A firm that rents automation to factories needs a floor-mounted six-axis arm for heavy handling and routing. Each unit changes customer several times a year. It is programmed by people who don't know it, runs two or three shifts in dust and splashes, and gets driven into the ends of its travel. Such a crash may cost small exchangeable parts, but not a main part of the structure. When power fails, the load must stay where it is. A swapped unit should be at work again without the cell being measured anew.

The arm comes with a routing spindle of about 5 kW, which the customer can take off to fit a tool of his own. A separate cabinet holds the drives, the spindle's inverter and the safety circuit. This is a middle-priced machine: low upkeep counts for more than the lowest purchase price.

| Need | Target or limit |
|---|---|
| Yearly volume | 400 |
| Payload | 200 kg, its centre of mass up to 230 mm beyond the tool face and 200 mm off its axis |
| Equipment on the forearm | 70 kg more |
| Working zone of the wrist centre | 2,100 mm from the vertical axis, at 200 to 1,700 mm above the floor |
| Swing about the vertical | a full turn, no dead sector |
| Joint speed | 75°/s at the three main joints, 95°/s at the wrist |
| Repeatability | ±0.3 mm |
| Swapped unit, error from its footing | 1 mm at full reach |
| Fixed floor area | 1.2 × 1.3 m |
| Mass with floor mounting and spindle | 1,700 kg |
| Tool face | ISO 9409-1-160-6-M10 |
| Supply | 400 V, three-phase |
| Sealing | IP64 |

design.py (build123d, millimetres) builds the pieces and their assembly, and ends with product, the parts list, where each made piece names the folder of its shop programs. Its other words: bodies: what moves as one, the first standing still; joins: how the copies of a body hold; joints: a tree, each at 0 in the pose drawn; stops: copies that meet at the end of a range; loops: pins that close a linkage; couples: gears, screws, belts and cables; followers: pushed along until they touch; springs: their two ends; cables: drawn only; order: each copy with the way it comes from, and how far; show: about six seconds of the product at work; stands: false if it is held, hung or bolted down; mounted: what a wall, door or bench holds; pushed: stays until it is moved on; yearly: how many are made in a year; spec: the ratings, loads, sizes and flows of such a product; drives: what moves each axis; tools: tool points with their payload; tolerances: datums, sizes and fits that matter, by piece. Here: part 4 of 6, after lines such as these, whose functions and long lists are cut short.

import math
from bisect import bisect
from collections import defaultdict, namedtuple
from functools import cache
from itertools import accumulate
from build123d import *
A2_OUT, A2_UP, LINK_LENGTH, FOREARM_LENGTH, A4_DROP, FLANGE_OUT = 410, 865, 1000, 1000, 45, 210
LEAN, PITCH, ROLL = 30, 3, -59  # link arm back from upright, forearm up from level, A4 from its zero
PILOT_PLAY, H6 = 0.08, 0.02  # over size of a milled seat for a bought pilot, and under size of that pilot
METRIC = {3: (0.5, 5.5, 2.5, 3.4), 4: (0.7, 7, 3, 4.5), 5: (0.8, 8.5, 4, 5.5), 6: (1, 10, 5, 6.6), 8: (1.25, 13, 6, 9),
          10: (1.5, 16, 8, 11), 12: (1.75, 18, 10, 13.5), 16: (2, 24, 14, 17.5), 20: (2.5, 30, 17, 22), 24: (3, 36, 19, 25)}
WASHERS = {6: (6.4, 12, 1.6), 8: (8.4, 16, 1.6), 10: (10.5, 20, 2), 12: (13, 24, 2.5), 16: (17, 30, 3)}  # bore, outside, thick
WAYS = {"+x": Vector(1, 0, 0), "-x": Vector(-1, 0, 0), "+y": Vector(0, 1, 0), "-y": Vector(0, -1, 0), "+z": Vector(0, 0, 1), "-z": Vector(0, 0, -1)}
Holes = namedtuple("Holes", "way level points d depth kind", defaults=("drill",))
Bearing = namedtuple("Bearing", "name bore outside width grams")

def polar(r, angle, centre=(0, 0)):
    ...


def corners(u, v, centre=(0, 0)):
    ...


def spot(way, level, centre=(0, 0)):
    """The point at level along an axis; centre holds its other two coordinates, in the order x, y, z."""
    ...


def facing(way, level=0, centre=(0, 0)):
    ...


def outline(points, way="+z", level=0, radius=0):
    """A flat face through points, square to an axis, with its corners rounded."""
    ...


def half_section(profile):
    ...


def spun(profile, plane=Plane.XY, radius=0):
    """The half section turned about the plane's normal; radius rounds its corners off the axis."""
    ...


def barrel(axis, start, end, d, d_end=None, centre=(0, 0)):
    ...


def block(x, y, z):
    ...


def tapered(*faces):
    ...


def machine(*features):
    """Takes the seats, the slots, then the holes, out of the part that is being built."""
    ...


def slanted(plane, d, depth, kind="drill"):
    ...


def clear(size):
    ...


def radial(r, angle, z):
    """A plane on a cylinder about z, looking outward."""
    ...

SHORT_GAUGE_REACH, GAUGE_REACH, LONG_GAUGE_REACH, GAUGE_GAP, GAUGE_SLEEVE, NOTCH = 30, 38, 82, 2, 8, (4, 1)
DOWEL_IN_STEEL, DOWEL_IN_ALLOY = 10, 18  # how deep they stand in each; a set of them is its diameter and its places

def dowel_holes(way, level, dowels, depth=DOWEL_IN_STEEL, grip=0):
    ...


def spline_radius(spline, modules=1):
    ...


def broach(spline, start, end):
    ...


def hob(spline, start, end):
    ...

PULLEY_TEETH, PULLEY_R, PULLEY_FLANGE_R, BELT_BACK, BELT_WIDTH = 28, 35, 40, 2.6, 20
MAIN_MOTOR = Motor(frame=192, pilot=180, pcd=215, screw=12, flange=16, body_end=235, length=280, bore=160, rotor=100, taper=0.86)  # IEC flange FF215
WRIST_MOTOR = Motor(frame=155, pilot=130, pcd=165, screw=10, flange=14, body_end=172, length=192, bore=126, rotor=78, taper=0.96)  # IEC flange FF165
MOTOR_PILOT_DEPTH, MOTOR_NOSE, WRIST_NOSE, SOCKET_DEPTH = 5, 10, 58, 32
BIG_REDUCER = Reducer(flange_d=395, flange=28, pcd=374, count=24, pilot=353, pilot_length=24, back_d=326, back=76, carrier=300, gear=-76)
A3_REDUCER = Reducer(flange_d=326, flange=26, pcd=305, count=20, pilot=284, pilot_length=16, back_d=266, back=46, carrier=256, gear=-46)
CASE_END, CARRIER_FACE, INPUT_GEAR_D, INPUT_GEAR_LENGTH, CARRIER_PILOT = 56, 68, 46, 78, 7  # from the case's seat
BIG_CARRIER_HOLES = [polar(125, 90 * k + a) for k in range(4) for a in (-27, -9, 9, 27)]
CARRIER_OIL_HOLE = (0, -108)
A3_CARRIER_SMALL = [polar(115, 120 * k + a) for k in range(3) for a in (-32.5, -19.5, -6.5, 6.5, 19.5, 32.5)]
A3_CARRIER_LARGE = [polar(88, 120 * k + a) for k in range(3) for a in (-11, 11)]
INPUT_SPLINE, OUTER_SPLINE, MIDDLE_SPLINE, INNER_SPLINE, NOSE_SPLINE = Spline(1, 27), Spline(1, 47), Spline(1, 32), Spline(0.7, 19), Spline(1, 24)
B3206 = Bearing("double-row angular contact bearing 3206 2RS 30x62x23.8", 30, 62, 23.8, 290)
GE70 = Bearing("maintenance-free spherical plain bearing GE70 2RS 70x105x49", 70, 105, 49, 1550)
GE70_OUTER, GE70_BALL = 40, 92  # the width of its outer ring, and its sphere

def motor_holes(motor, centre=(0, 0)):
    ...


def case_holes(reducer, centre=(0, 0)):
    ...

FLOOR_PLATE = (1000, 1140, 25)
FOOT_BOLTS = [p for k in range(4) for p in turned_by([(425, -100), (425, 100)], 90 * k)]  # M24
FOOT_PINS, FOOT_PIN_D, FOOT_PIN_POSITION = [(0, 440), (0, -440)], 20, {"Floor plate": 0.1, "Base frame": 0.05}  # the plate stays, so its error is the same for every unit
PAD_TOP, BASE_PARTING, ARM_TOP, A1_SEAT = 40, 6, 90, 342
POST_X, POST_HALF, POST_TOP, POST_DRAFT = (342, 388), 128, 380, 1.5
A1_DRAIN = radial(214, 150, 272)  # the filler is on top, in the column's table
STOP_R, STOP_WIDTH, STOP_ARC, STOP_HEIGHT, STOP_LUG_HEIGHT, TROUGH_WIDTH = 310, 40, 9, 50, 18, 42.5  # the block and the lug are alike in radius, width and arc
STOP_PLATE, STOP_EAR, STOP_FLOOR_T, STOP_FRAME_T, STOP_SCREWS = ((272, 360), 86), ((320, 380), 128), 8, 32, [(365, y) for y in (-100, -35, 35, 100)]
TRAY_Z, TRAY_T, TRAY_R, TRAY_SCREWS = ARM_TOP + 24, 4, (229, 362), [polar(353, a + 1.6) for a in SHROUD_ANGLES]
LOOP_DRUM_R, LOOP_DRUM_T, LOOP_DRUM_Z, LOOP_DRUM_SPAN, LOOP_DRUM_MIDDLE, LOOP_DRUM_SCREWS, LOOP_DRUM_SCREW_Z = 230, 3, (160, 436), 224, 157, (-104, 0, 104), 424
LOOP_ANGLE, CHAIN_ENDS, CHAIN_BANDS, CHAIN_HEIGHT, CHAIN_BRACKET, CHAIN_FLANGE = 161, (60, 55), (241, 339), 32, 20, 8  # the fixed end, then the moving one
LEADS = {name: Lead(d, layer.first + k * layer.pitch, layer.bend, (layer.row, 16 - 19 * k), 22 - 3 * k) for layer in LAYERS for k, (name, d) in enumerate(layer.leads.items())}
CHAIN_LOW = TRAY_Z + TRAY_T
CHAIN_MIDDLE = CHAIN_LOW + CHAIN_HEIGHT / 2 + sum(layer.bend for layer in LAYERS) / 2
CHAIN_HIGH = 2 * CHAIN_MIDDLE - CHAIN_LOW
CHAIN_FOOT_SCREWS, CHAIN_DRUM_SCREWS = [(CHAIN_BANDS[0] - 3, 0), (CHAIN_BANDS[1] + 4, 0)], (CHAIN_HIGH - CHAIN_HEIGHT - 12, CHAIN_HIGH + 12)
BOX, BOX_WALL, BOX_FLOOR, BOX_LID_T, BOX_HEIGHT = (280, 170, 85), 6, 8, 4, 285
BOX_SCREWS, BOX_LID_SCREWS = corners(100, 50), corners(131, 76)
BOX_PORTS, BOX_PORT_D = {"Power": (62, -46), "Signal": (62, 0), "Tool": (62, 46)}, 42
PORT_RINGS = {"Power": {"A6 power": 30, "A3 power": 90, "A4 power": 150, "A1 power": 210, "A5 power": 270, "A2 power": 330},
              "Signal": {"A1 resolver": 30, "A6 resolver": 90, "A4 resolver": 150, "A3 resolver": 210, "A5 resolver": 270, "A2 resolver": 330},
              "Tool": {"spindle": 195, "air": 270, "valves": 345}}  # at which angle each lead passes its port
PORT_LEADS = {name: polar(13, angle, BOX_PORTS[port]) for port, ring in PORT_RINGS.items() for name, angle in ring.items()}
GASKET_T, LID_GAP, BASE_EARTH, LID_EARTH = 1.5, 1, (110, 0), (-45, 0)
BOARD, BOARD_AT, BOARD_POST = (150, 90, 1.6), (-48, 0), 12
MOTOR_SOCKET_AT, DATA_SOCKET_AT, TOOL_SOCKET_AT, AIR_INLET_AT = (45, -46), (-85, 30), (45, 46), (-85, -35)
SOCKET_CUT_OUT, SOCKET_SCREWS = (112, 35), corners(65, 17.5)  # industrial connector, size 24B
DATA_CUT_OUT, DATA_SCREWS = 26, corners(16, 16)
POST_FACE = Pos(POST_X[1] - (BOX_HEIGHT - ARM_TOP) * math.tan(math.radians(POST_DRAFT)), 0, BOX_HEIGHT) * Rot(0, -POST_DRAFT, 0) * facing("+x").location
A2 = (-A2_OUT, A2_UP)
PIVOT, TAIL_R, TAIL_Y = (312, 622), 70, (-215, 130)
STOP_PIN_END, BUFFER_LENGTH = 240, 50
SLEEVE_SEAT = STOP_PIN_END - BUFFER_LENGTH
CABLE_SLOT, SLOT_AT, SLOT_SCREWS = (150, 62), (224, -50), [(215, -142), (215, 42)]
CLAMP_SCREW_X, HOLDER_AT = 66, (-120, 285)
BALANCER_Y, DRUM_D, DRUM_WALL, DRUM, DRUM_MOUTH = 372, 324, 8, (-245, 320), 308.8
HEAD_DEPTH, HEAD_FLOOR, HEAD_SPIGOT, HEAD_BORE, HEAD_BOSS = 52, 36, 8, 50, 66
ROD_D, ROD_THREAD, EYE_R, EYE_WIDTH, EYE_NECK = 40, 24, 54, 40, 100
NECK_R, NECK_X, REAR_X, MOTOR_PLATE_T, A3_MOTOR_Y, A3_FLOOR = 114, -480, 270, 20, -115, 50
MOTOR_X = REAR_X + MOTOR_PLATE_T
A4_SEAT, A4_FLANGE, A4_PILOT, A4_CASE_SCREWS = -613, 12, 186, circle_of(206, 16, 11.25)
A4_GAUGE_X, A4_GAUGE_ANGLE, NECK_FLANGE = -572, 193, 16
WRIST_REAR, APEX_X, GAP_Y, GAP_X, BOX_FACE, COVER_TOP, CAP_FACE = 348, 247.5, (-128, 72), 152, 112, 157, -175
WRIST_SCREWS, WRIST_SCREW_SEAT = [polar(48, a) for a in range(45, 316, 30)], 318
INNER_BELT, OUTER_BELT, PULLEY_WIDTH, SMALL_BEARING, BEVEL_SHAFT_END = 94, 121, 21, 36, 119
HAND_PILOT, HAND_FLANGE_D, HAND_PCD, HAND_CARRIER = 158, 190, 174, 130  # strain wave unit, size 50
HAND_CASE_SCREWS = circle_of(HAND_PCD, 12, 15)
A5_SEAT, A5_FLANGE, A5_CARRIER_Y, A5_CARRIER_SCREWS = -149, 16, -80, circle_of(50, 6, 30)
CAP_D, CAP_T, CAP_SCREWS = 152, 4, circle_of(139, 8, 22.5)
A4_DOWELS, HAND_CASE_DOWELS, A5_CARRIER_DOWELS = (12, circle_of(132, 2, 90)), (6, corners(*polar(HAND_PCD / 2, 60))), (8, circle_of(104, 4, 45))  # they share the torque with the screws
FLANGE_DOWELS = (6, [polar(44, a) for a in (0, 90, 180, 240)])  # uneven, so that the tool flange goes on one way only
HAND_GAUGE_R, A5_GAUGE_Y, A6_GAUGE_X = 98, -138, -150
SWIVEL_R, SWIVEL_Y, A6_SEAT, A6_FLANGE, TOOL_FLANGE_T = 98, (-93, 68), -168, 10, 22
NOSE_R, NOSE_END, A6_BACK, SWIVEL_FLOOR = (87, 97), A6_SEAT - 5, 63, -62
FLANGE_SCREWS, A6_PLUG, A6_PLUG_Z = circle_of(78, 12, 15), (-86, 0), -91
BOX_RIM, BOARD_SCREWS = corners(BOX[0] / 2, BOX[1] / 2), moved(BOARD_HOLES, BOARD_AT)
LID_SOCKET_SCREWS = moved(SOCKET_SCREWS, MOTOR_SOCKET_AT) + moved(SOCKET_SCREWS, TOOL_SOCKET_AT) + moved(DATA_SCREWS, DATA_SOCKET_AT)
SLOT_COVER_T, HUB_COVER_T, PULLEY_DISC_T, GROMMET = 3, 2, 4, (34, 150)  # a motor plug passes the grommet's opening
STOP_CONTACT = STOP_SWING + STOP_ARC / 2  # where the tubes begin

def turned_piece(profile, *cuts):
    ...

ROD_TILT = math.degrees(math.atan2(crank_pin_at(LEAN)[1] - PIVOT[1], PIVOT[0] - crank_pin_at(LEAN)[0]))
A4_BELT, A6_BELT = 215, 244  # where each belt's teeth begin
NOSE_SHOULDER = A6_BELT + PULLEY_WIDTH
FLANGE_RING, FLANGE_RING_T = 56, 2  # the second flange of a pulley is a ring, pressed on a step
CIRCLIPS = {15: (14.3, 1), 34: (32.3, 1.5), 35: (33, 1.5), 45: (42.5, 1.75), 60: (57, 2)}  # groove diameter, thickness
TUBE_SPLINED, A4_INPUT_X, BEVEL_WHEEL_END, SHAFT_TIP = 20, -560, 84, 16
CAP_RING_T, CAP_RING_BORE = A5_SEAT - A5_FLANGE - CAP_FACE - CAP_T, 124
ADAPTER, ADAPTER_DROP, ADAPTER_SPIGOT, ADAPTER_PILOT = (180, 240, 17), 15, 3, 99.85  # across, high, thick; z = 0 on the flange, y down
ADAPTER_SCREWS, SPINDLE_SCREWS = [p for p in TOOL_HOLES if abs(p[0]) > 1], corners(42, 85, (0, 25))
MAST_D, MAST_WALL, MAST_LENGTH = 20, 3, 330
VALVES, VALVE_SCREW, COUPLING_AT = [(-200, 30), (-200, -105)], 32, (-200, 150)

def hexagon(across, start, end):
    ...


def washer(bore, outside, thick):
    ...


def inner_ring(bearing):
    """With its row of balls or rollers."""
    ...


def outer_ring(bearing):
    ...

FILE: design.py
@cache
def lip_seal(shaft, outside, width):
    lip, r = shaft / 2, outside / 2
    return spun([(lip + 1, 0), (r, 0), (r, width), (r - 1.8, width), (r - 1.8, 2), (lip + 3, 2), (lip + 3, width - 1), (lip + 0.8, width - 1), (lip - 0.8, width - 2), (lip - 0.8, width - 3), (lip + 1, 2)])


@cache
def end_cover(d, high):
    return spun([(d / 2 - 1.5, 0), (d / 2 + 0.1, 0, 0.6), (d / 2 + 0.1, high, 0.3), (0, high), (0, high - 1.5), (d / 2 - 1.5, high - 1.5)])


@cache
def slim_seal(shaft, outside, width):
    lip, r = shaft / 2, outside / 2
    return spun([(lip + 0.6, 0), (r, 0), (r, width), (r - 1, width), (r - 1, 1.2), (lip + 1.4, 1.2), (lip + 1, width - 0.5), (lip - 0.3, width - 1), (lip + 0.6, 1.2)])


def spherical_ring(bearing_r, ball_r, width):
    """A ring of the spherical plain bearing, between a cylinder and its sphere."""
    low, high, rim = (GE70.width - width) / 2, (GE70.width + width) / 2, math.sqrt(ball_r ** 2 - width ** 2 / 4)
    with BuildPart() as ring:
        with BuildSketch(Plane.XZ):
            with BuildLine():
                Polyline((rim, low), (bearing_r, low), (bearing_r, high), (rim, high))
                ThreePointArc((rim, high), (ball_r, GE70.width / 2), (rim, low))
            make_face()
        revolve(axis=Axis.Z)
    return ring.part


@cache
def pivot_ring(ring):
    return spherical_ring(GE70.bore / 2, GE70_BALL / 2, GE70.width) if ring == "inner" else spherical_ring(GE70.outside / 2, GE70_BALL / 2 + 0.04, GE70_OUTER)


def belt_outline(wheels, over):
    """The outline round wheels (x, y, radius), which are listed anticlockwise."""
    angles = [math.degrees(math.atan2(b[1] - a[1], b[0] - a[0]) - math.acos((a[2] - b[2]) / math.dist(a[:2], b[:2]))) for a, b in zip(wheels, wheels[1:] + wheels[:1])]
    arcs = [[polar(r + over, start + share * ((end - start) % 360), (x, y)) for share in (0, 0.5, 1)] for (x, y, r), start, end in zip(wheels, angles[-1:] + angles, angles)]
    return Wire([edge for arc, after in zip(arcs, arcs[1:] + arcs[:1]) for edge in (Edge.make_three_point_arc(*arc), Edge.make_line(arc[2], after[0]))])


@cache
def belt(centres, *idlers):
    with BuildPart() as band:
        wheels = [(0, 0, PULLEY_R), (centres, 0, PULLEY_R), *((*at, B3206.outside / 2) for at in idlers)]
        extrude(Face(belt_outline(wheels, BELT_BACK), [belt_outline(wheels, 0.02)]), BELT_WIDTH, dir=(0, 0, 1))
    return band.part


# ---- Servo motors (z = 0 on the flange, the shaft toward -z)
MOTOR_BEARINGS = {MAIN_MOTOR: (Bearing("", 40, 80, 18, 370), Bearing("", 30, 62, 16, 200)), WRIST_MOTOR: (Bearing("", 30, 62, 16, 200), Bearing("", 20, 47, 14, 110))}
FRONT_BEARING_Z, PLUG_SPIGOT, PLUG_AXIS, PLUG_LENGTH = 4, 6, 24, 78
Plug = namedtuple("Plug", "name sold_as thread body barrel grams")  # three sizes, so that no lead fits another's socket
MAIN_PLUG = Plug("Main motor plug", "keyed right-angle power plug M40, 630 V 70 A", 40, 46, 36, 330)
WRIST_PLUG = Plug("Motor plug", "keyed right-angle power plug M23, 630 V 30 A", 23, 30, 28, 130)
RESOLVER_PLUG = Plug("Resolver plug", "keyed right-angle signal plug M17, 12 poles, 60 V 3 A", 17, 25, 24, 80)
MOTOR_PLUGS = {MAIN_MOTOR: (MAIN_PLUG, RESOLVER_PLUG), WRIST_MOTOR: (WRIST_PLUG, RESOLVER_PLUG)}
PLUG_SEATS = {MAIN_MOTOR: [("+x", 96, (-12, 212)), ("+x", 96, (22, 170))], WRIST_MOTOR: [("-x", -77.5, (-8, 115)), ("-x", -77.5, (34, 158))]}  # power, resolver


def motor_levels(motor):
    """Where the stator and the brake begin and end, and where the rear bearing begins."""
    front, rear = MOTOR_BEARINGS[motor]
    last = motor.body_end - rear.width + 2
    return FRONT_BEARING_Z + front.width + 6, round(0.68 * motor.body_end), round(0.72 * motor.body_end), last - 4, last


@cache
def motor_case(motor):
    front, rear = MOTOR_BEARINGS[motor]
    half, last, first = motor.frame / 2, motor_levels(motor)[-1], FRONT_BEARING_Z + front.width
    notch = motor_holes(motor)[0][0] - WASHERS[motor.screw][1] / 2 - 1
    cap = lambda u, v, cut: [(s * a, t * b) for s, t, turn in ((1, 1, 1), (-1, 1, -1), (-1, -1, 1), (1, -1, -1)) for a, b in ((u, v - cut), (u - cut, v))[::turn]]
    with BuildPart() as case:
        with BuildSketch():
            Rectangle(motor.frame, motor.frame)
            Circle(0.65 * motor.frame, mode=Mode.INTERSECT)
            with Locations(*motor_holes(motor)):
                Circle(clear(motor.screw) / 2, mode=Mode.SUBTRACT)
        extrude(amount=motor.flange)
        with BuildSketch(Plane.XY.offset(motor.flange)):
            Rectangle(motor.frame, motor.frame)
        extrude(amount=motor.body_end - motor.flange)
        add(tapered(outline(cap(0.98 * half, motor.taper * half, 0.44 * half), level=motor.body_end), outline(cap(motor.taper * half, motor.taper ** 2 * half, 0.4 * half), level=motor.length)))
        with BuildSketch(Plane.XY.offset(motor.flange)):
            with Locations(*corners(notch + 30, notch + 30)):
                RectangleRounded(60, 60, 11)
        extrude(amount=motor.length, mode=Mode.SUBTRACT)
        add([barrel("z", motor.length, motor.length + 5, 42, 36), barrel("z", 0, 1 - MOTOR_PILOT_DEPTH, motor.pilot - H6)])
        add([barrel(way, level, level + math.copysign(PLUG_SPIGOT, level), plug.thread, None, at) for (way, level, at), plug in zip(PLUG_SEATS[motor], MOTOR_PLUGS[motor])])
        for z in (motor.flange + 8, motor_levels(motor)[2]):  # the seams of the end shields
            add(block((-half - 1, half + 1), (-half - 1, half + 1), (z, z + 1)).cut(block((1 - half, half - 1), (1 - half, half - 1), (z, z + 1))), mode=Mode.SUBTRACT)
        if motor is WRIST_MOTOR:  # the rating plate, and the heads of two screws in the flange
            add([block((-half - 0.8, -half), (-22, 22), (40, 70)), *(barrel("x", -half, -half - 1.5, 7, None, (y, motor.flange / 2)) for y in (-54, 54))])
        for share in (0.3, 0.5, 0.7):
            add([block((-notch + 8, notch - 8), sorted((side * (half - 2), side * (half + 1))), (share * motor.body_end, share * motor.body_end + 22)) for side in (1, -1)], mode=Mode.SUBTRACT)
        add(spun([(0, -6), (front.bore / 2 + 0.5, -6), (front.bore / 2 + 0.5, 1), (front.outside / 2 - 3, 1), (front.outside / 2 - 3, FRONT_BEARING_Z), (front.outside / 2, FRONT_BEARING_Z), (front.outside / 2, first),
                  (motor.bore / 2, first), (motor.bore / 2, last), (rear.outside / 2, last), (rear.outside / 2, last + rear.width), (21, last + rear.width), (21, last + rear.width + 4), (26, last + rear.width + 4),
                  (26, motor.body_end + 18), (0, motor.body_end + 18)]), mode=Mode.SUBTRACT)
    return case.part


@cache
def motor_stator(motor):
    start, end, *_ = motor_levels(motor)
    r, bore = motor.bore / 2, motor.rotor / 2 + 1
    return spun([(bore + 4, start, 3), (r - 5, start, 3), (r - 5, start + 12), (r, start + 12), (r, end - 12), (r - 5, end - 12), (r - 5, end, 3), (bore + 4, end, 3),
                 (bore + 4, end - 12), (bore, end - 12), (bore, start + 12), (bore + 4, start + 12)])


@cache
def motor_brake(motor):
    _, _, start, end, _ = motor_levels(motor)
    r, disc = motor.bore / 2, motor.rotor / 2 + 1
    return spun([(28, start), (r, start), (r, end), (28, end), (28, start + 9.3), (disc, start + 9.3), (disc, start + 3.7), (28, start + 3.7)])


@cache
def motor_resolver(motor):
    start = motor.body_end + 6
    return spun([(12.5, start), (26, start), (26, start + 10), (12.5, start + 10)])

@cache
def motor_rotor(motor):
    front, rear = MOTOR_BEARINGS[motor]
    start, end, brake, _, last = motor_levels(motor)
    first, r, shaft = FRONT_BEARING_Z + front.width, motor.rotor / 2, front.bore / 2 + 3
    tip, socket, depth = (-MOTOR_NOSE, INPUT_SPLINE, SOCKET_DEPTH) if motor is MAIN_MOTOR else (-WRIST_NOSE, INNER_SPLINE, TUBE_SPLINED + 1)
    shoulder = NOSE_SHOULDER - MOTOR_X
    nose = [(front.bore / 2, tip, 1)] if motor is MAIN_MOTOR else [(spline_radius(NOSE_SPLINE), tip, 0.5), (spline_radius(NOSE_SPLINE), shoulder), (front.bore / 2, shoulder)]
    with BuildPart() as rotor:
        revolve(half_section([(0, tip), *nose, (front.bore / 2, first), (shaft, first), (shaft, start + 12), (r, start + 12), (r, end - 12), (shaft, end - 12), (shaft, brake + 4), (r, brake + 4), (r, brake + 9),
                              (rear.bore / 2 + 3, brake + 9), (rear.bore / 2 + 3, last), (rear.bore / 2, last), (rear.bore / 2, motor.body_end + 6), (12, motor.body_end + 6), (12, motor.body_end + 16), (0, motor.body_end + 16)]), Axis.Z)
        broach(socket, tip, tip + depth)
        if motor is WRIST_MOTOR:
            hob(NOSE_SPLINE, tip, shoulder)
            machine(ROTOR_THREAD)
    return rotor.part


ROTOR_THREAD = Holes("-z", TUBE_SPLINED + 1 - WRIST_NOSE, [(0, 0)], 8, 22, "tap")


@cache
def motor_plug(size):
    """A right-angle plug that swivels on the motor's spigot; the lead leaves along +x."""
    r, top = size.barrel / 2, PLUG_AXIS + size.barrel / 2 + 1
    with BuildPart() as plug:
        add(spun([(0, 0), (size.body / 2, 0), (size.body / 2, top, 3), (0, top)]))
        add(spun([(0, 0), (r - 3, 0), (r - 3, 26), (r, 26, 1), (r, 44, 1), (r - 1.5, 44), (r - 1.5, 66), (r - 4, 68), (r - 4, PLUG_LENGTH, 1), (0, PLUG_LENGTH)], facing("+x", 0, (0, PLUG_AXIS))))
        add(barrel("z", -1, PLUG_SPIGOT + 0.5, size.thread), mode=Mode.SUBTRACT)
    return plug.part


# ---- Reducers (z = 0 on the case's seat, the output toward +z)
Gearing = namedtuple("Gearing", "outside output_r back face bearing levels seal bore case_cuts output_cuts rim")


def cycloidal(size, carrier_cuts):
    r, top = (size.pilot - H6) / 2, size.pilot / 2 - 1.5
    outside = [(size.back_d / 2, -size.back, 2), (size.back_d / 2, -size.pilot_length), (r, -size.pilot_length, 1), (r, -12), (r - 2.3, -12), (r - 2.3, -8), (r, -8), (r, 0),
               (size.flange_d / 2, 0, 1), (size.flange_d / 2, size.flange, 1), (top, size.flange), (top, CASE_END, 2)]
    bearing = Bearing("", size.back_d - 72, size.back_d - 16, 20, round(size.back_d * 9, -2))
    return Gearing(outside, (size.carrier - H6) / 2, -size.back, CARRIER_FACE, bearing, (3 - size.back, 16), 44, INPUT_GEAR_D + 0.2,
                   (Holes("+z", size.flange, case_holes(size), clear(12), size.flange + 1, "flat"),), carrier_cuts, ())


HAND_BEARING, HAND_R = Bearing("", 118, 148, 16, 620), HAND_PILOT / 2 - 0.02
A4_FACE, A5_FACE, A6_FACE = A4_SEAT - (WRIST_REAR - FOREARM_LENGTH), A5_CARRIER_Y - A5_SEAT, FLANGE_OUT - TOOL_FLANGE_T + A6_SEAT
A4_BEARING = Bearing("", 136, 170, 16, 800)


def gauge_way(bearing, angle, z):
    """The hole for a gauge's pin through a wrist reducer's case, and the notch under it on the output."""
    wall = (bearing.bore + bearing.outside) / 4
    return slanted(radial(wall + 20, angle, z), GAUGE_SLEEVE + 1, 21), slanted(radial(wall - 0.5, angle, z), *NOTCH)


A4_WAY, A5_WAY, A6_WAY = gauge_way(A4_BEARING, -A4_GAUGE_ANGLE, A4_SEAT - A4_GAUGE_X), gauge_way(HAND_BEARING, -90, A5_GAUGE_Y - A5_SEAT), gauge_way(HAND_BEARING, 180, A6_SEAT - A6_GAUGE_X)
GEARINGS = {
    "Main": cycloidal(BIG_REDUCER, (Holes("+z", CARRIER_FACE, BIG_CARRIER_HOLES, 16, 26, "tap"), Holes("+z", CARRIER_FACE, [CARRIER_OIL_HOLE], 8, CARRIER_FACE + BIG_REDUCER.back))),
    "A3": cycloidal(A3_REDUCER, (Holes("+z", CARRIER_FACE, A3_CARRIER_SMALL, 12, 22, "tap"), Holes("+z", CARRIER_FACE, A3_CARRIER_LARGE, 16, 26, "tap"))),
    "A4": Gearing([(A4_PILOT / 2 - 0.02, -50, 1), (A4_PILOT / 2 - 0.02, 0), (NECK_R - 1, 0), (NECK_R - 1, A4_FLANGE, 1), (93, A4_FLANGE), (93, 21, 1)], 76, -50, A4_FACE, A4_BEARING, (-33, -9), 10, 62.2,
                  (Holes("+z", A4_FLANGE, A4_CASE_SCREWS, clear(8), A4_FLANGE + 1, "flat"), A4_WAY[0]), (Holes("+z", A4_FACE, [(u, -v) for u, v in WRIST_SCREWS], 8, 17, "tap"), dowel_holes("+z", A4_FACE, A4_DOWELS), A4_WAY[1]),
                  ((76, 22), (96, 22, 1), (96, A4_FACE, 1), (36.98, A4_FACE), (36.98, A4_FACE + 5, 0.5), (31.1, A4_FACE + 5))),
    "A5": Gearing([(CAP_RING_BORE / 2, -1), (CAP_RING_BORE / 2, -A5_FLANGE), (HAND_FLANGE_D / 2, -A5_FLANGE), (HAND_FLANGE_D / 2, 0, 0.5), (HAND_R, 0), (HAND_R, 49, 1)], HAND_CARRIER / 2 - 0.02, 0, A5_FACE, HAND_BEARING, (21,), 40, 32.2,
                  (Holes("-z", -A5_FLANGE, HAND_CASE_SCREWS, 11, 7, "flat"), Holes("-z", -A5_FLANGE, HAND_CASE_SCREWS, clear(6), A5_FLANGE + 0.01, "flat"), Holes("-z", -A5_FLANGE, CAP_SCREWS, 4, 10, "tap"),
                   dowel_holes("+z", 0, HAND_CASE_DOWELS), A5_WAY[0]),
                  (Holes("+z", A5_FACE, A5_CARRIER_SCREWS, 12, 23, "tap"), dowel_holes("+z", A5_FACE, A5_CARRIER_DOWELS), A5_WAY[1]), ()),
    "A6": Gearing([(HAND_R, -A6_BACK, 1), (HAND_R, 0), (HAND_FLANGE_D / 2, 0), (HAND_FLANGE_D / 2, A6_FLANGE, 1), (HAND_R, A6_FLANGE), (HAND_R, 16, 1)], HAND_CARRIER / 2 - 0.02, -A6_BACK, A6_FACE, HAND_BEARING, (-12,), 6, 44.2,
                  (Holes("+z", A6_FLANGE, HAND_CASE_SCREWS, clear(6), A6_FLANGE + 0.01, "flat"), dowel_holes("+z", A6_FLANGE, HAND_CASE_DOWELS), A6_WAY[0]),
                  (Holes("+z", A6_FACE, FLANGE_SCREWS, 8, 17, "tap"), dowel_holes("+z", A6_FACE, FLANGE_DOWELS), A6_WAY[1]), ()),
}
SEAL_RING = 7
# Input gears: outside, from and to, spline, and where it is splined
REDUCER_INPUTS = {"Main": (INPUT_GEAR_D, BIG_REDUCER.gear, BIG_REDUCER.gear + INPUT_GEAR_LENGTH, INPUT_SPLINE, (SOCKET_DEPTH, SOCKET_DEPTH)),
                  "A3": (INPUT_GEAR_D, A3_REDUCER.gear, A3_REDUCER.gear + INPUT_GEAR_LENGTH, INPUT_SPLINE, (SOCKET_DEPTH, 0)),
                  "A4": (62, A4_SEAT - A4_INPUT_X, 20, OUTER_SPLINE, (73, 0)), "A5": (32, 4, 43, INNER_SPLINE, (0, 31)), "A6": (44, A6_SEAT + INNER_BELT, 8, MIDDLE_SPLINE, (28, 0))}


def race_walls(gearing, gap, seat):
    """Half section of the wall between case and output, in rising z, with the seats of the output bearings."""
    wall, w = (gearing.bearing.bore + gearing.bearing.outside) / 4 + gap, gearing.bearing.width
    return wall, [p for z in gearing.levels for p in ((wall, z), (seat / 2, z), (seat / 2, z + w), (wall, z + w))]


def input_collar(kind, play=0):
    """Half section of the thrust collar that keeps the input gear in the output, in rising z."""
    d, _, end, *_ = REDUCER_INPUTS[kind]
    r = d / 2 + play
    return [(r, end - 12 - play), (r + 3, end - 12 - play), (r + 3, end - 6 + play), (r, end - 6 + play)]


@cache
def reducer_case(kind):
    g = GEARINGS[kind]
    wall, seats = race_walls(g, 0.5, g.bearing.outside)
    mouth = g.output_r + SEAL_RING
    return turned_piece([*g.outside, (mouth, g.outside[-1][1]), (mouth, g.seal), (wall, g.seal), *seats[::-1], (wall, g.outside[0][1])], *g.case_cuts)


@cache
def reducer_output(kind):
    g = GEARINGS[kind]
    wall, seats = race_walls(g, -0.5, g.bearing.bore)
    step = g.seal + (0.5 if g.output_r > wall else -0.5)
    return turned_piece([(g.bore / 2, g.back), (wall, g.back), *seats, (wall, step), (g.output_r, step), *(g.rim or ((g.output_r, g.face, 1), (g.bore / 2, g.face))), *input_collar(kind, 0.1)[::-1]], *g.output_cuts)


@cache
def reducer_input(kind):
    d, start, end, spline, (low, high) = REDUCER_INPUTS[kind]
    with BuildPart() as gear:
        revolve(half_section([(0, start), (d / 2, start), *input_collar(kind), (d / 2, end), (0, end)]), Axis.Z)
        for a, b in ((start, start + low), (end - high, end)):
            if b > a:
                broach(spline, a, b)
    return gear.part


def reducer_seal(kind):
    r = GEARINGS[kind].output_r
    return lip_seal(2 * r, 2 * (r + SEAL_RING), 8)


@cache
def pilot_o_ring(size):
    return Solid.make_torus(size.pilot / 2 - 0.82, 1.5)


# ---- Fittings
def on_stud(d, length, *profile):
    """A round fitting on a threaded stud that points to -z."""
    return spun([(0, -length), (d / 2, -length, 0.6), (d / 2, 0), *profile])


@cache
def gauge_cartridge(reach):
    pin = [(0, -reach), (2, 2 - reach), (2, 5 - reach), (GAUGE_SLEEVE / 2, 5 - reach), (GAUGE_SLEEVE / 2, -10)]
    return spun([*pin, (6, -10, 0.6), (6, 0), (11, 0), (11, 6, 1), (8, 6), (8, 9), (11, 9, 1), (11, 20, 2), (0, 20)]).cut(block((-12, 12), (-1, 1), (18, 21)))


@cache
def gauge_guard():
    guard = spun([(6.3, -12), (38, -12), (38, 12, 4), (16, 14), (13, 2), (6.3, 2)])
    return guard.cut(barrel("x", -50, 50, 2 * NECK_R, None, (0, -NECK_R)))


@cache
def oil_plug():
    return on_stud(12, 10, (9, 0), (9, 4, 0.5), (0, 4)).cut(hexagon(6, 4, -2))


@cache
def flush_plug():
    return on_stud(12, 10, (0, 0)).cut(hexagon(6, 0, -6))


@cache
def stud_plug():
    return on_stud(8, 8, (0, 0)).cut(hexagon(4, 0, -4))


@cache
def belt_plug():
    return on_stud(24, 9, (20, 0), (20, 3, 1), (0, 3)).cut(block((-21, 21), (-1.5, 1.5), (1, 4)))


@cache
def stop_sleeve(horn):
    return spun([(horn.d / 2 - 0.3, 0, 1), (horn.sleeve / 2, 0, 2), (horn.sleeve / 2, BUFFER_LENGTH, 2), (horn.d / 2 - 0.3, BUFFER_LENGTH, 1)])


@cache
def wrist_buffer():
    return on_stud(6, 9, (15, 0), (14, 6, 2), (0, 6))


@cache
def chain_bracket(moving):
    """An end of the cable chain: it grips each lead, and is screwed to the drum or stands on the tray."""
    across, low, drum = (-CHAIN_BRACKET / 2, CHAIN_BRACKET / 2), CHAIN_HIGH - CHAIN_HEIGHT if moving else CHAIN_LOW, LOOP_DRUM_R + LOOP_DRUM_T
    with BuildPart() as bracket:
        if moving:
            add([block((drum, CHAIN_BANDS[1] + 3), across, (low, CHAIN_HIGH)), block((drum, drum + CHAIN_FLANGE), across, (CHAIN_DRUM_SCREWS[0] - 8, CHAIN_DRUM_SCREWS[1] + 8))])
            machine(Holes("+x", drum + CHAIN_FLANGE, [(0, z) for z in CHAIN_DRUM_SCREWS], clear(6), CHAIN_FLANGE))
        else:
            add(block((CHAIN_FOOT_SCREWS[0][0] - 7, CHAIN_FOOT_SCREWS[1][0] + 7), across, (low, low + CHAIN_HEIGHT)))
            machine(Holes("+z", low + CHAIN_HEIGHT, CHAIN_FOOT_SCREWS, clear(6), CHAIN_HEIGHT))
        add([barrel("y", -CHAIN_BRACKET, CHAIN_BRACKET, lead.d + 0.4, None, (lead.r, CHAIN_MIDDLE + (lead.bend if moving else -lead.bend))) for lead in LEADS.values()], mode=Mode.SUBTRACT)
    return bracket.part


HOSE_D, CLAMP_BORE_X, CLAMP_HIGH, CLAMP_FOOT, CLAMP_HALF = 42, 26, 42, 10, 16


@cache
def conduit_clamp():
    with BuildPart() as clamp:
        add(block((-CLAMP_SCREW_X - 11, CLAMP_SCREW_X + 11), (-CLAMP_HALF, CLAMP_HALF), (0, CLAMP_FOOT)))
        with BuildSketch(Plane.XZ):
            with Locations((0, 37)):
                RectangleRounded(112, 70, 22)
            with Locations((CLAMP_BORE_X, CLAMP_HIGH), (-CLAMP_BORE_X, CLAMP_HIGH)):
                Circle(HOSE_D / 2 + 0.5, mode=Mode.SUBTRACT)
        extrude(amount=CLAMP_HALF, both=True)
        machine(Holes("+z", CLAMP_FOOT, [(CLAMP_SCREW_X, 0), (-CLAMP_SCREW_X, 0)], clear(8), CLAMP_FOOT + 1))
    return clamp.part


@cache
def cable_grommet():
    with BuildPart() as grommet:
        for start, end, wider, play in ((0, SLOT_COVER_T, 0.5, 0.4), (SLOT_COVER_T, SLOT_COVER_T + 4, 8, 1.2)):
            with BuildSketch(Plane.XY.offset(start)):
                with Locations(SLOT_AT):
                    RectangleRounded(GROMMET[0] + wider, GROMMET[1] + wider, 8 + wider / 2)
                for lead in LEADS.values():
                    with Locations(lead.slot):
                        Circle(lead.d / 2 + play, mode=Mode.SUBTRACT)
            extrude(amount=end - start)
    return grommet.part


@cache
def port_grommet(port):
    with BuildPart() as grommet:
        r = BOX_PORT_D / 2
        add(spun([(0, 0), (r + 0.3, 0, 1), (r + 0.3, BOX_FLOOR), (r + 2, BOX_FLOOR), (r + 2, BOX_FLOOR + 3, 1), (0, BOX_FLOOR + 3)], facing("+z", 0, BOX_PORTS[port])))
        add([barrel("z", -1, BOX_FLOOR + 4, LEADS[name].d, None, PORT_LEADS[name]) for name in PORT_RINGS[port]], mode=Mode.SUBTRACT)
    return grommet.part


LUG_T, LUG_END, LUG_AXIS = 1, 20, 3


@cache
def earth_lug():
    return washer(6.4, 12, LUG_T).fuse(block((4, 13), (-2.5, 2.5), (0, LUG_T)), barrel("x", 11, LUG_END, 2 * LUG_AXIS - 0.4, None, (0, LUG_AXIS)))


ROD_WIPER = (ROD_D, 50, 5)


@cache
def rod_bush():
    return spun([(ROD_D / 2 + 0.04, -48), (HEAD_BORE / 2, -48, 1), (HEAD_BORE / 2, 0), (31, 0), (31, 10, 0.5), (ROD_WIPER[1] / 2, 10), (ROD_WIPER[1] / 2, 5), (ROD_D / 2 + 0.04, 5, 1)])


@cache
def sealing_cap(d):
    return spun([(0, 0), (d / 2 - 2.1, 0), (d / 2 - 2.1, -10), (d / 2 + 0.7, -10, 1.5), (d / 2 + 0.7, 0), (d / 2 + 6, 0), (d / 2 + 6, 4, 1.5), (0, 4)])


SOCKET_FLANGE, SOCKET_BACK = 5, -22


@cache
def power_socket():
    with BuildPart() as socket:
        add([Solid.extrude(outline(corners(u, v), level=a, radius=4), (0, 0, b - a)) for u, v, a, b in ((70, 22, 0, SOCKET_FLANGE), (57, 20, 0, 28), (54, 17, SOCKET_BACK, 0))])
        add(block((-52, 52), (-15, 15), (14, 29)), mode=Mode.SUBTRACT)
        add([barrel("z", 14, 25, 4, None, (u, v)) for u in range(-42, 43, 12) for v in (-7, 7)] + [block((46, 53), (11, 16), (14, 28))])
        machine(Holes("+z", SOCKET_FLANGE, SOCKET_SCREWS, clear(4), SOCKET_FLANGE + 1))
    return socket.part


@cache
def data_socket():
    with BuildPart() as socket:
        add(Solid.extrude(outline(corners(21, 21), radius=4), (0, 0, SOCKET_FLANGE)))
        add(spun([(0, SOCKET_BACK), (12.5, SOCKET_BACK), (12.5, 0), (14, 0), (14, 26, 1), (11, 26), (11, 14), (0, 14)]))
        add(block((9, 12), (-1.5, 1.5), (14, 25)))
        machine(Holes("+z", SOCKET_FLANGE, DATA_SCREWS, clear(4), SOCKET_FLANGE + 1))
    return socket.part


@cache
def air_inlet():
    return on_stud(10, 12, (10, 0), (10, 9, 1), (7, 9), (7, 26, 1), (0, 26)).cut(barrel("z", -13, 27, 6))


MANIFOLD = (22, 30, 46)


@cache
def lead_manifold():
    return Solid.extrude(outline(corners(*MANIFOLD[:2]), radius=8), (0, 0, MANIFOLD[2])).fuse(barrel("z", 0, -11, 8))


# ---- Air and tool fittings
VALVE, VALVE_THREADS = (26, 42, 62), Holes("-z", 0, [(0, VALVE_SCREW), (0, -VALVE_SCREW)], 6, 12, "tap")
COUPLING_THREADS = Holes("-z", 0, [(25, 0), (-25, 0)], 6, 12, "tap")
VALVE_PORTS = [(v, z) for v in (-24, 0, 24) for z in (18, 44)]


@cache
def valve_block():
    with BuildPart() as valve:
        add(Solid.extrude(outline(corners(*VALVE[:2]), radius=3), (0, 0, VALVE[2])))
        add([block((-VALVE[0] + 4, VALVE[0] - 4), (v - 10, v + 10), (VALVE[2], VALVE[2] + 24)) for v in (-24, 0, 24)])
        add([barrel("x", -VALVE[0], -VALVE[0] - 16, 15, None, p) for p in VALVE_PORTS])
        machine(VALVE_THREADS)
    return valve.part


@cache
def tool_coupling():
    with BuildPart() as coupling:
        add(block((-34, 34), (-75, 20), (0, 30)))
        add(spun([(0, -46), (29, -46, 4), (29, -20), (25, -20), (25, 34), (0, 34)], facing("+x", 0, (-92, 20))))
        add(spun([(0, 20), (24, 20), (24, 62), (29, 62), (29, 86, 2), (0, 86)], Plane((0, -78, 12), z_dir=(0, 0.55, 0.85))))
        machine(COUPLING_THREADS)
    return coupling.part


@cache
def air_regulator():
    with BuildPart() as regulator:
        add([block((-21, 21), (-21, 21), (0, 42)), barrel("z", 0, -11, 8)])
        add(spun([(0, 20), (15, 20), (15, 38), (17, 38), (16, 68, 3), (0, 68)], facing("+y", 0, (0, 21))))
        add(spun([(0, 42), (8, 42), (8, 48), (21, 48, 2), (21, 66, 1), (18, 66), (18, 64), (0, 64)]))
        add(barrel("x", -36, 36, 15, None, (0, 21)))
    return regulator.part


HOLDER_RING, HOLDER_Z, SADDLE_RING, SADDLE_HALF = (-48, 45), 252, 41, 14


@cache
def hose_holder():
    """Its sleeve grips the mast, which runs along z; the hose runs along y."""
    with BuildPart() as holder:
        add([barrel("z", -22, 22, 36), block((HOLDER_RING[0] + 25, 0), (0, HOLDER_RING[1]), (-10, 10))])
        add(spun([(HOSE_D / 2 + 1, -24), (44, -24, 3), (44, -14), (36, -10), (36, 10), (44, 14), (44, 24, 3), (HOSE_D / 2 + 1, 24)], facing("+y", HOLDER_RING[1], (HOLDER_RING[0], 0))))
        add(barrel("z", -23, 23, MAST_D), mode=Mode.SUBTRACT)
    return holder.part


@cache
def hose_saddle():
    ring = spun([(HOSE_D / 2 + 0.5, -SADDLE_HALF), (31, -SADDLE_HALF, 2), (31, SADDLE_HALF, 2), (HOSE_D / 2 + 0.5, SADDLE_HALF)], facing("+x", 0, (0, SADDLE_RING)))
    return ring.fuse(on_stud(12, 11, (10, 0), (10, 15), (0, 15)))


# ---- Routing spindle (origin on A6, z along the spindle, x toward the flange)
SPINDLE_BODY, SPINDLE_Z, SPINDLE_NOSE, SPINDLE_SHAFT_D, TOOL_TIP = (58, 60), (-158, 76, 182, 258), -205, 40, -312
SPINDLE_THREADS = Holes("+x", SPINDLE_BODY[0], [(u, -v) for u, v in SPINDLE_SCREWS], 8, 14, "tap")
TERMINAL_BOX, GLAND_X, GLAND_TOP = ((-86, -SPINDLE_BODY[0]), (-40, 40), (-88, 36)), -72, 58


def bevelled_square(u, v, cut, start, end):
    face = outline(corners(u, v), level=start)
    return Solid.extrude(face.chamfer_2d(cut, cut, face.vertices()), (0, 0, end - start))


@cache
def spindle_body():
    with BuildPart() as case:
        add([bevelled_square(*SPINDLE_BODY, 7, *SPINDLE_Z[:2]), bevelled_square(54, 56, 4, *SPINDLE_Z[1:3])])
        add(barrel("z", SPINDLE_Z[0] - 1, 62, SPINDLE_SHAFT_D + 0.1), mode=Mode.SUBTRACT)
        add(barrel("z", -120.1, 30.1, 56), mode=Mode.SUBTRACT)
        add([block((-1.5, 1.5), sorted((s * (SPINDLE_BODY[1] - 1), s * (SPINDLE_BODY[1] + 1))), (-130, -25)) for s in (1, -1)], mode=Mode.SUBTRACT)
        machine(SPINDLE_THREADS, *(Holes(f"{s}y", int(f"{s}1") * SPINDLE_BODY[1], [(x, z) for x in (-22, 22) for z in (-5, -65, -125)], 7, 8) for s in "+-"))
    return case.part


@cache
def spindle_fan():
    return bevelled_square(54, 56, 5, *SPINDLE_Z[2:]).cut(*(block((x - 3, x + 3), (-38, 38), (SPINDLE_Z[3] - 4, SPINDLE_Z[3] + 1)) for x in range(-36, 37, 12)))


@cache
def spindle_nose():
    return spun([(SPINDLE_SHAFT_D / 2 + 0.05, SPINDLE_NOSE), (44, SPINDLE_NOSE, 4), (46, SPINDLE_Z[0]), (SPINDLE_SHAFT_D / 2 + 0.05, SPINDLE_Z[0])])


@cache
def spindle_terminals():
    return block(*TERMINAL_BOX).fuse(barrel("z", TERMINAL_BOX[2][1], GLAND_TOP, 24, None, (GLAND_X, 0)))


@cache
def spindle_shaft():  # with its ISO 30 holder and ER32 collet nut
    r = SPINDLE_SHAFT_D / 2
    return spun([(5, -262), (21, -262), (25, -256), (25, -238, 1), (19, -238), (19, -226), (25, -226, 1), (25, -220), (22, -217), (25, -214), (25, SPINDLE_NOSE - 2, 1), (r, SPINDLE_NOSE - 2),
                 (r, -120), (27.5, -120), (27.5, 30), (r, 30), (r, 60), (0, 60), (0, -228), (5, -228)])


@cache
def router_cutter():
    return barrel("z", TOOL_TIP, -228, 10).cut(*(block(sorted((0, s * 6)), sorted((s * 1.5, s * 6)), (TOOL_TIP - 1, TOOL_TIP + 32)) for s in (1, -1)))


# ---- Where the links stand
BASE = Pos(0, 0, FLOOR_PLATE[2])
SHOULDER = BASE * Pos(A2[0], 0, A2[1])
LINK = SHOULDER * Rot(0, LEAN, 0)
ELBOW = Pos((LINK * Pos(0, 0, LINK_LENGTH)).position) * Rot(0, PITCH, 0)
ARM = ELBOW * Pos(0, 0, -A4_DROP)
ROLLED = ARM * Rot(ROLL, 0, 0)
WRIST = ROLLED * Pos(-FOREARM_LENGTH, 0, 0)
HAND = ARM * Pos(-FOREARM_LENGTH, 0, 0)
TOOL = HAND * facing("-x", -FLANGE_OUT).location
SPINDLE = HAND * Pos(-FLANGE_OUT - ADAPTER[2] - SPINDLE_BODY[0], 0, 0)
BALANCER = BASE * Pos(PIVOT[0], BALANCER_Y, PIVOT[1]) * Rot(0, ROD_TILT - 90, 0)
CONNECTORS = BASE * POST_FACE

# ---- The build: each call places copies, gives them to a body and adds their step to the order
PIECES, PLACES, BODIES, JOINS, BENCHES = {}, defaultdict(list), defaultdict(list), [], [[]]
ORANGE, BLACK, STEEL, DARK = "#e8600f paint", "#16171a paint", "steel", "blackened steel"
IRON, ALLOY, BAR, SHEET, GEAR_STEEL, SHAFT_STEEL = "ductile iron", "aluminium A356", "aluminium 6061-T6", "mild steel S235", "case-hardening steel 16MnCr5", "alloy steel 42CrMo4"
STRONG_SHEET = "structural steel S355"
# The foundry delivers the A356 castings solution treated and aged to T6 (yield 180 MPa); the programs have no step for it


def on(frame, way, level=0, centre=(0, 0)):
    return frame * facing(way, level, centre).location


def point(frame, *at):
    return [round(c, 3) for c in (frame * Pos(*at)).position]


def heading(frame, way):
    way = WAYS[way] if isinstance(way, str) else Vector(way).normalized()
    return [round(c, 6) for c in (frame * Pos(way)).position - frame.position]


def made(name, material, finish, **more):
    PIECES[name] = {"folder": name.lower().replace(" ", "_"), "material": material, "finish": finish, **more}
    return name


def bought(name, sold_as, finish=STEEL, material=None, grams=None, **more):
    PIECES[name] = {"bought": sold_as, "finish": finish, **({"material": material} if material else {}), **({"grams": grams} if grams else {}), **more}
    return name


def thread(d, start, end, male=False, pitch=None):
    return {"male": male, "d": d, "pitch": pitch or METRIC[d][0], "from": [round(c, 3) for c in start], "to": [round(c, 3) for c in end]}


def tapped(*cuts):
    return [thread(h.d, spot(h.way, h.level, p), spot(h.way, h.level, p) - WAYS[h.way] * h.depth) for h in cuts if isinstance(h, Holes) and h.kind == "tap" for p in h.points]


def stud(d, length):
    return [thread(d, (0, 0, 0), (0, 0, -length), male=True)]


def fit(name, body, *places):
    copies = [f"{name}-{len(PLACES[name]) + k + 1}" for k in range(len(places))]
    PLACES[name] += places
    BODIES[body] += copies
    return copies


def put(copies, frame, way, travel, **more):
    BENCHES[-1].append({"put": copies, **({"from": heading(frame, way), "travel": travel} if BENCHES[-1] else {}), **more})
    return copies[0]


def place(name, body, at, way="+z", travel=200, **more):
    """One or more copies that come along their own z."""
    places = at if isinstance(at, list) else [at]
    return put(fit(name, body, *places), places[0], way, travel, **more)


HEADS = {"ISO4762": "Cap", "ISO10642": "Sunk", "ISO7380": "Button"}


def washered(d, length, body, frame, way, level, points, travel=0):
    """Cap screws on hardened washers, where they bear on light alloy or plastic."""
    place(bought(f"Hard washer M{d}", f"ISO7089 M{d}", DARK), body, [on(frame, way, level, p) for p in points], travel=travel or length)
    screws(d, length, body, frame, way, level + WASHERS[d][2] * sum(WAYS[way]), points, travel=travel)


def screws(d, length, body, frame, way, level, points, head="ISO4762", travel=0):
    name = bought(f"{HEADS[head]} screw M{d}x{length}", f"{head} M{d}x{length}", DARK)
    return place(name, body, [on(frame, way, level, p) for p in points], travel=travel or length + 2)


def bench():
    BENCHES.append([])


def mount(group, frame, way, travel, **more):
    steps = BENCHES.pop()
    BENCHES[-1].append({"group": group, "steps": steps})
    put(["@" + group], frame, way, travel, **more)


def join(first, second, how):
    JOINS.append([first, second, how])


def rings(name, bearing, at, shaft_body, housing_body, sold_as=None):
    volumes = {"inner": inner_ring(bearing).volume, "outer": outer_ring(bearing).volume}
    inner, outer = (bought(f"{name} {ring} ring", sold_as or bearing.name, STEEL, "bearing steel 100Cr6", round(bearing.grams * volume / sum(volumes.values()))) for ring, volume in volumes.items())
    return fit(inner, shaft_body, at) + fit(outer, housing_body, at)


def bearing_at(bearing, at, shaft_body, housing_body, way="+z", travel=120):
    copies = rings("Bearing " + next(word for word in bearing.name.split() if word.isdigit()), bearing, at, shaft_body, housing_body)
    put(copies, at, way, travel)
    return copies


def clip(d, at, body, shaft, way="+z"):
    copy = place(bought(f"Circlip {d}", f"circlip DIN 471 {d}x{CIRCLIPS[d][1]}", DARK, "spring steel", round(d ** 2 / 280, 1), flexible=True), body, at, way, 45)
    join(copy, shaft, "snap")


MOTOR_NAMES = {MAIN_MOTOR: ("Main motor", "AC servo motor 192 frame, 400 V 5.4 kW 3000 rpm, 36 N m at standstill, with 24 V 40 N m brake and resolver", (6500, 9500, 2800, 7000)),
               WRIST_MOTOR: ("Wrist motor", "AC servo motor 155 frame, 400 V 2.8 kW 3000 rpm, 12 N m at standstill, with 24 V 18 N m brake and resolver", (3200, 4300, 1500, 3000))}
MOTORS, PLUGS = {}, {}


def plug_in(axis, motor, body):
    for plug, at in zip(MOTOR_PLUGS[motor], PLUGS[axis]):
        place(bought(plug.name, plug.sold_as, "nickel", "zinc", plug.grams, threads=[thread(plug.thread, (0, 0, 0), (0, 0, PLUG_SPIGOT), pitch=1)]), body, at, travel=30)

def motor_at(axis, motor, at, body, rotor_body, plug_angles, rotor_turn=0, pulley_at=None):
    title, sold_as, (case_g, stator_g, brake_g, rotor_g) = MOTOR_NAMES[motor]
    spigots = [thread(plug.thread, spot(way, level, p), spot(way, level, p) + WAYS[way] * PLUG_SPIGOT, True, 1) for (way, level, p), plug in zip(PLUG_SEATS[motor], MOTOR_PLUGS[motor])]
    copies = fit(bought(title + " case", sold_as, BLACK, "aluminium A380", case_g, threads=spigots), body, at)
    copies += fit(bought(title + " rotor", sold_as, STEEL, "steel C45", rotor_g, threads=tapped(ROTOR_THREAD) if motor is WRIST_MOTOR else []), rotor_body, at * Rot(0, 0, rotor_turn))
    for part, finish, material, grams in (("stator", "copper", "copper", stator_g), ("brake", "zinc steel", "steel C45", brake_g), ("resolver", "brass", "steel C45", 120)):
        copies += fit(bought(f"{title} {part}", sold_as, finish, material, grams), body, at)
    for end, bearing, z in zip(("front", "rear"), MOTOR_BEARINGS[motor], (FRONT_BEARING_Z, motor_levels(motor)[-1])):
        copies += rings(f"{title} {end} bearing", bearing, at * Pos(0, 0, z), rotor_body, body, sold_as)
    MOTORS[axis] = copies[:2]
    PLUGS[axis] = [on(at, way, level, p) * Rot(0, 0, angle) for (way, level, p), angle in zip(PLUG_SEATS[motor], plug_angles)]
    if motor is MAIN_MOTOR:
        bench()
        put(copies, at, "+z", 0)
        plug_in(axis, motor, body)
        mount(axis + " motor", at, "+z", 340)
    elif pulley_at:
        bench()
        put(copies, at, "+z", 0)
        put(fit(made("Motor pulley", "steel C45", DARK), rotor_body, pulley_at), at, "-z", 70)
        place(bought("Pulley washer", "washer DIN 440 M8, 9x28x3", "zinc steel", SHEET, 13), rotor_body, on(at, "-z", A4_BELT - MOTOR_X), travel=20)
        screws(8, 60, rotor_body, at, "-z", A4_BELT - MOTOR_X - 3, [(0, 0)])
        mount(axis + " motor", at, "+z", 100)
    else:
        put(copies, at, "+z", 80)
    washered(motor.screw, 40 if motor is MAIN_MOTOR else 35, body, at, "+z", motor.flange, motor_holes(motor), travel=motor.length + 40)


RATIOS = {"A1": 201, "A2": 201, "A3": 185, "A4": 160, "A5": 160, "A6": 100}
REDUCER_NAMES = {"Main": ("two-stage cycloidal reducer 201:1, 395 flange, 7000 N m, with main bearings", (31000, 52000, 900), BLACK),
                 "A3": ("two-stage cycloidal reducer 185:1, 326 flange, 4900 N m, with main bearings", (17000, 29000, 900), BLACK),
                 "A4": ("hollow strain wave reducer size 58, 160:1, 1570 N m mean and 2390 peak, sealed and greased, with two crossed-roller bearings", (4800, 6500, 750), ORANGE),
                 "A5": ("strain wave reducer unit size 50, pilot 158, flange 190, 160:1, 1090 N m mean and 1530 peak, with crossed-roller bearing", (3400, 4600, 200), DARK),
                 "A6": ("strain wave reducer unit size 50, pilot 158, flange 190, 100:1, 860 N m mean and 1270 peak, with crossed-roller bearing", (3200, 4400, 700), ORANGE)}
REDUCERS = {}


def reducer_at(axis, kind, at, case_body, output_body, input_body, way="+z", output_turn=0, input_turn=0):
    sold_as, (case_g, output_g, input_g), finish = REDUCER_NAMES[kind]
    g, title = GEARINGS[kind], kind + " reducer"
    copies = fit(bought(title + " input", sold_as, STEEL, GEAR_STEEL, input_g), input_body, at * Rot(0, 0, input_turn))
    copies += fit(bought(title + " output", sold_as, finish if kind == "A4" else STEEL, SHAFT_STEEL, output_g, threads=tapped(*g.output_cuts)), output_body, at * Rot(0, 0, output_turn))
    copies += fit(bought(title + " case", sold_as, finish, SHAFT_STEEL, case_g, threads=tapped(*g.case_cuts)), case_body, at)
    copies += fit(bought(title + " seal", sold_as, "black rubber", "rubber NBR", round(g.output_r)), case_body, at * Pos(0, 0, g.seal + 8.5) * Rot(180, 0, 0))
    for z in g.levels:
        copies += rings(title + " bearing", g.bearing, at * Pos(0, 0, z), output_body, case_body, sold_as)
    if kind in ("Main", "A3"):
        copies += fit(bought(title + " O-ring", sold_as, "black rubber", "rubber NBR", 8), case_body, at * Pos(0, 0, -10))
    REDUCERS[axis] = copies[:2]
    put(copies, at, way, 160)


def input_seal(at, body, host):
    join(place(bought("Input shaft seal", "lip seal 30x47x7 NBR", "black rubber", "rubber NBR", 12), body, at, travel=260), host, "press")


def seal_at(name, size, at, body, host, way, travel):
    join(place(bought(name, "lip seal {}x{}x{} NBR".format(*size), "black rubber", "rubber NBR", round(size[1] * size[2] / 30)), body, at, way, travel), host, "press")


def gauge(at, body, name="Gauge cartridge"):
    reach = {"Short gauge cartridge": SHORT_GAUGE_REACH, "Gauge cartridge": GAUGE_REACH, "Long gauge cartridge": LONG_GAUGE_REACH}[name]
    place(bought(name, f"sealed mastering gauge cartridge M12 with cap, spring pin {reach} long", "nickel", "steel C45", 40 + reach // 2, threads=stud(12, 10)), body, at, travel=reach + 2)


def conduit_clamp_at(at, body):
    place(bought("Conduit clamp", "double conduit clamp 42", "black plastic", "PA6", 180), body, at, travel=60)
    screws(8, 25, body, at, "+z", CLAMP_FOOT, [(CLAMP_SCREW_X, 0), (-CLAMP_SCREW_X, 0)])
    return at


def stop_at(name, horn, body, frame, at, host):
    seat = on(frame, "+y", 0, at)
    pin = place(made(horn.pin, SHAFT_STEEL, DARK), body, seat, travel=horn.depth + 5)
    join(pin, host, "press")
    sleeve = bought(name, f"polyurethane buffer sleeve {horn.d}x{horn.sleeve}x{BUFFER_LENGTH}, 95 Shore A", "black rubber", "TPU", round(stop_sleeve(horn).volume * 0.0012))
    join(place(sleeve, body, seat * Pos(0, 0, SLEEVE_SEAT), travel=BUFFER_LENGTH + 5), pin, "press")


def dowels_at(dowels, body, frame, way, level, host, depth=DOWEL_IN_ALLOY, proud=DOWEL_IN_STEEL):
    """Each is pressed so deep into the host's face, which looks that way; the screws draw the other part down onto them."""
    d, points = dowels
    name = bought(f"Spring pin {d}x{depth + proud}", f"slotted spring pin ISO 8752 {d}x{depth + proud}", DARK, "spring steel", round(d * d * (depth + proud) / 260))
    places = [on(frame, way, level, p) * Pos(0, 0, -depth) for p in points]
    copies = fit(name, body, *places)
    put(copies, places[0], "+z", 90)
    for copy in copies:
        join(copy, host, "press")


def flange_ring(at, body, pulley, way):
    join(place(bought("Pulley flange", f"flange for a timing pulley, {FLANGE_RING}x{2 * PULLEY_FLANGE_R}x{FLANGE_RING_T}", "zinc steel", "steel DC01", 40), body, at, way, 60), pulley, "press")


def belt_plug_at(at, body):
    place(bought("Belt plug", "slotted screw plug M24 with a sealing head 40", "nickel", "brass C360", 60, threads=stud(24, 9)), body, at, travel=20)


def flush_plugs(body, places):
    place(bought("Flush plug", "hexagon socket screw plug M12x10, with sealing coat", DARK, "steel C45", 7, threads=stud(12, 10)), body, places, travel=30)


def stud_plugs(body, places):
    place(bought("Stud hole plug", "hexagon socket set screw ISO 4026 M8x8, with sealing coat", DARK, "steel C45", 2, threads=stud(8, 8)), body, places, travel=20)


def earth_at(at, length):
    """A ring terminal under a screw of its own, on bare metal."""
    place(bought("Earth lug", "ring terminal M6 for 6 mm2", "nickel", "copper", 2), "base", at, travel=90)
    screws(6, length, "base", at, "+z", LUG_T, [(0, 0)])
    return at


# Cap screws are of class 12.9. Where they hold a link, the motor plate or a motor and bear on light alloy, they stand on washers of 300 HV and are tightened as 10.9;
# those of covers, clamps and fittings get a third of that. Like the nuts and the rod's eye they are set with thread locker.
# The splines of the pinions and pulleys that don't slide are set with retaining compound, so that they have no play. Machined faces that close a gear room,
# a belt room or a motor seat are wetted with anaerobic flange sealant. None of these is listed as a join

# Floor plate and base; the anchors that hold the plate to the concrete belong to the site
place(made("Floor plate", SHEET, "#d9d8d2 paint"), "base", Pos())
for pin, p in zip((bought("Foot pin", "ISO2338 20x70"), bought("Diamond pin", "hardened and ground diamond dowel pin 20x70, shank r6", STEEL, "tool steel O1", 150)), FOOT_PINS):
    join(place(pin, "base", Pos(*p, 2), travel=90), "Floor plate-1", "press")
place(made("Base frame", IRON, ORANGE), "base", BASE, travel=100)
place(bought("Foot washer", "ISO7089 M24", "zinc steel"), "base", [on(BASE, "+z", PAD_TOP, p) for p in FOOT_BOLTS], travel=70)
place(bought("Lock washer", "serrated lock washer M24, 25.6x36x1.8", DARK, "spring steel", 7), "base", [on(BASE, "+z", PAD_TOP + 4, p) for p in FOOT_BOLTS], travel=70)
place(bought("Foot bolt", "ISO4017 M24x70", "zinc steel"), "base", [on(BASE, "+z", PAD_TOP + 4 + 1.8, p) for p in FOOT_BOLTS], travel=75)
flush_plugs("base", BASE * A1_DRAIN.location * Pos(0, 0, -2))
place(made("Loop tray", SHEET, "zinc steel"), "base", on(BASE, "+z", TRAY_Z), travel=280)
screws(5, 12, "base", BASE, "+z", TRAY_Z + TRAY_T, TRAY_SCREWS, "ISO10642")
CHAIN_FOOT, CHAIN_HEAD = (BASE * Rot(0, 0, angle) for angle in CHAIN_ENDS)
place(bought("Fixed chain bracket", "end bracket with strain relief, for a self-supporting rotary cable chain 32x104, R 115", "black plastic", "PA6-GF30", 130), "base", CHAIN_FOOT, travel=60)
screws(6, 40, "base", CHAIN_FOOT, "+z", CHAIN_LOW + CHAIN_HEIGHT, CHAIN_FOOT_SCREWS)
TROUGH = on(BASE, "+z", POST_TOP + STOP_FLOOR_T)
bench()
place(made("Stop floor", STRONG_SHEET, "zinc steel"), "base", on(BASE, "+z", POST_TOP))
join(place(made("Stop frame", STRONG_SHEET, "zinc steel"), "base", TROUGH, travel=30), "Stop floor-1", "weld")  # all round the outside
for side, way in ((1, "+y"), (-1, "-y")):
    tube = fit(made("Crush tube", STRONG_SHEET, "zinc steel"), "base", on(TROUGH * Rot(0, 0, side * STOP_CONTACT), way, 0, (STOP_R, STOP_FRAME_T / 2)))
    join(put(tube, TROUGH, "+z", 40), "Stop frame-1", "weld")
mount("A1 stop", TROUGH, "+z", 30)
screws(16, 65, "base", TROUGH, "+z", STOP_FRAME_T, STOP_SCREWS)
place(made("Trailing stop", STRONG_SHEET, DARK), "trailing stop", TROUGH, travel=40)
place(made("Connector box", ALLOY, BLACK), "base", CONNECTORS, travel=100)
screws(8, 25, "base", CONNECTORS, "+z", BOX_FLOOR, BOX_SCREWS)
BASE_LUG = earth_at(CONNECTORS * Pos(*BASE_EARTH, BOX_FLOOR) * Rot(0, 0, -90), 20)
for port in BOX_PORTS:
    join(place(bought(port + " grommet", f"split multiple cable grommet 42, for the {len(PORT_RINGS[port])} {port.lower()} leads", "black rubber", "rubber EPDM", 12), "base", CONNECTORS, travel=100), "Connector box-1", "press")
place(made("Resolver board", "FR4", "green"), "base", CONNECTORS * Pos(*BOARD_AT, BOX_FLOOR + BOARD_POST), travel=100)
screws(3, 8, "base", CONNECTORS, "+z", BOX_FLOOR + BOARD_POST + BOARD[2], BOARD_SCREWS)
RIM = CONNECTORS * Pos(0, 0, BOX[2])
LID = RIM * Pos(0, 0, LID_GAP + BOX_LID_T)
place(made("Lid gasket", "foam", "black rubber"), "base", RIM, travel=20)  # closed-cell EPDM
place(bought("Lid spacer", "ISO7089 M5", "zinc steel"), "base", [RIM * Pos(*p, 0) for p in BOX_LID_SCREWS], travel=20)  # the lid seats on these, and squeezes the gasket by a third
bench()
place(made("Box lid", SHEET, BLACK), "base", RIM * Pos(0, 0, LID_GAP))
LID_LUG = earth_at(on(RIM, "-z", LID_GAP, LID_EARTH) * Rot(0, 0, 90), 12)
place(bought("Earth nut", "ISO4032 M6", "zinc steel"), "base", LID * Pos(*LID_EARTH, 0), travel=20)
place(bought("Power socket", "keyed modular panel socket size 24B with gasket, 690 V 70 A a power pole", "#9a9da0 paint", "aluminium A380", 320), "base", [LID * Pos(*p, 0) for p in (MOTOR_SOCKET_AT, TOOL_SOCKET_AT)], travel=40)
place(bought("Data socket", "keyed round panel socket 28 with gasket, flange 42, 17 poles, 24 V", "nickel", "zinc", 70), "base", LID * Pos(*DATA_SOCKET_AT, 0), travel=40)
screws(4, 10, "base", LID, "+z", SOCKET_FLANGE, LID_SOCKET_SCREWS)
place(bought("Air inlet", "bulkhead air coupling M10, 10 bar", "brass", "brass C360", 40, threads=stud(10, 12)), "base", LID * Pos(*AIR_INLET_AT, 0), travel=30)
mount("lid", LID, "+z", 60)  # wired and plugged in beside the box, on the slack of its leads
screws(5, 16, "base", LID, "+z", 0, BOX_LID_SCREWS)

# A1 and the column
reducer_at("A1", "Main", on(BASE, "+z", A1_SEAT), "base", "column", "A1 rotor")
screws(12, 50, "base", BASE, "+z", A1_SEAT + BIG_REDUCER.flange, case_holes(BIG_REDUCER))
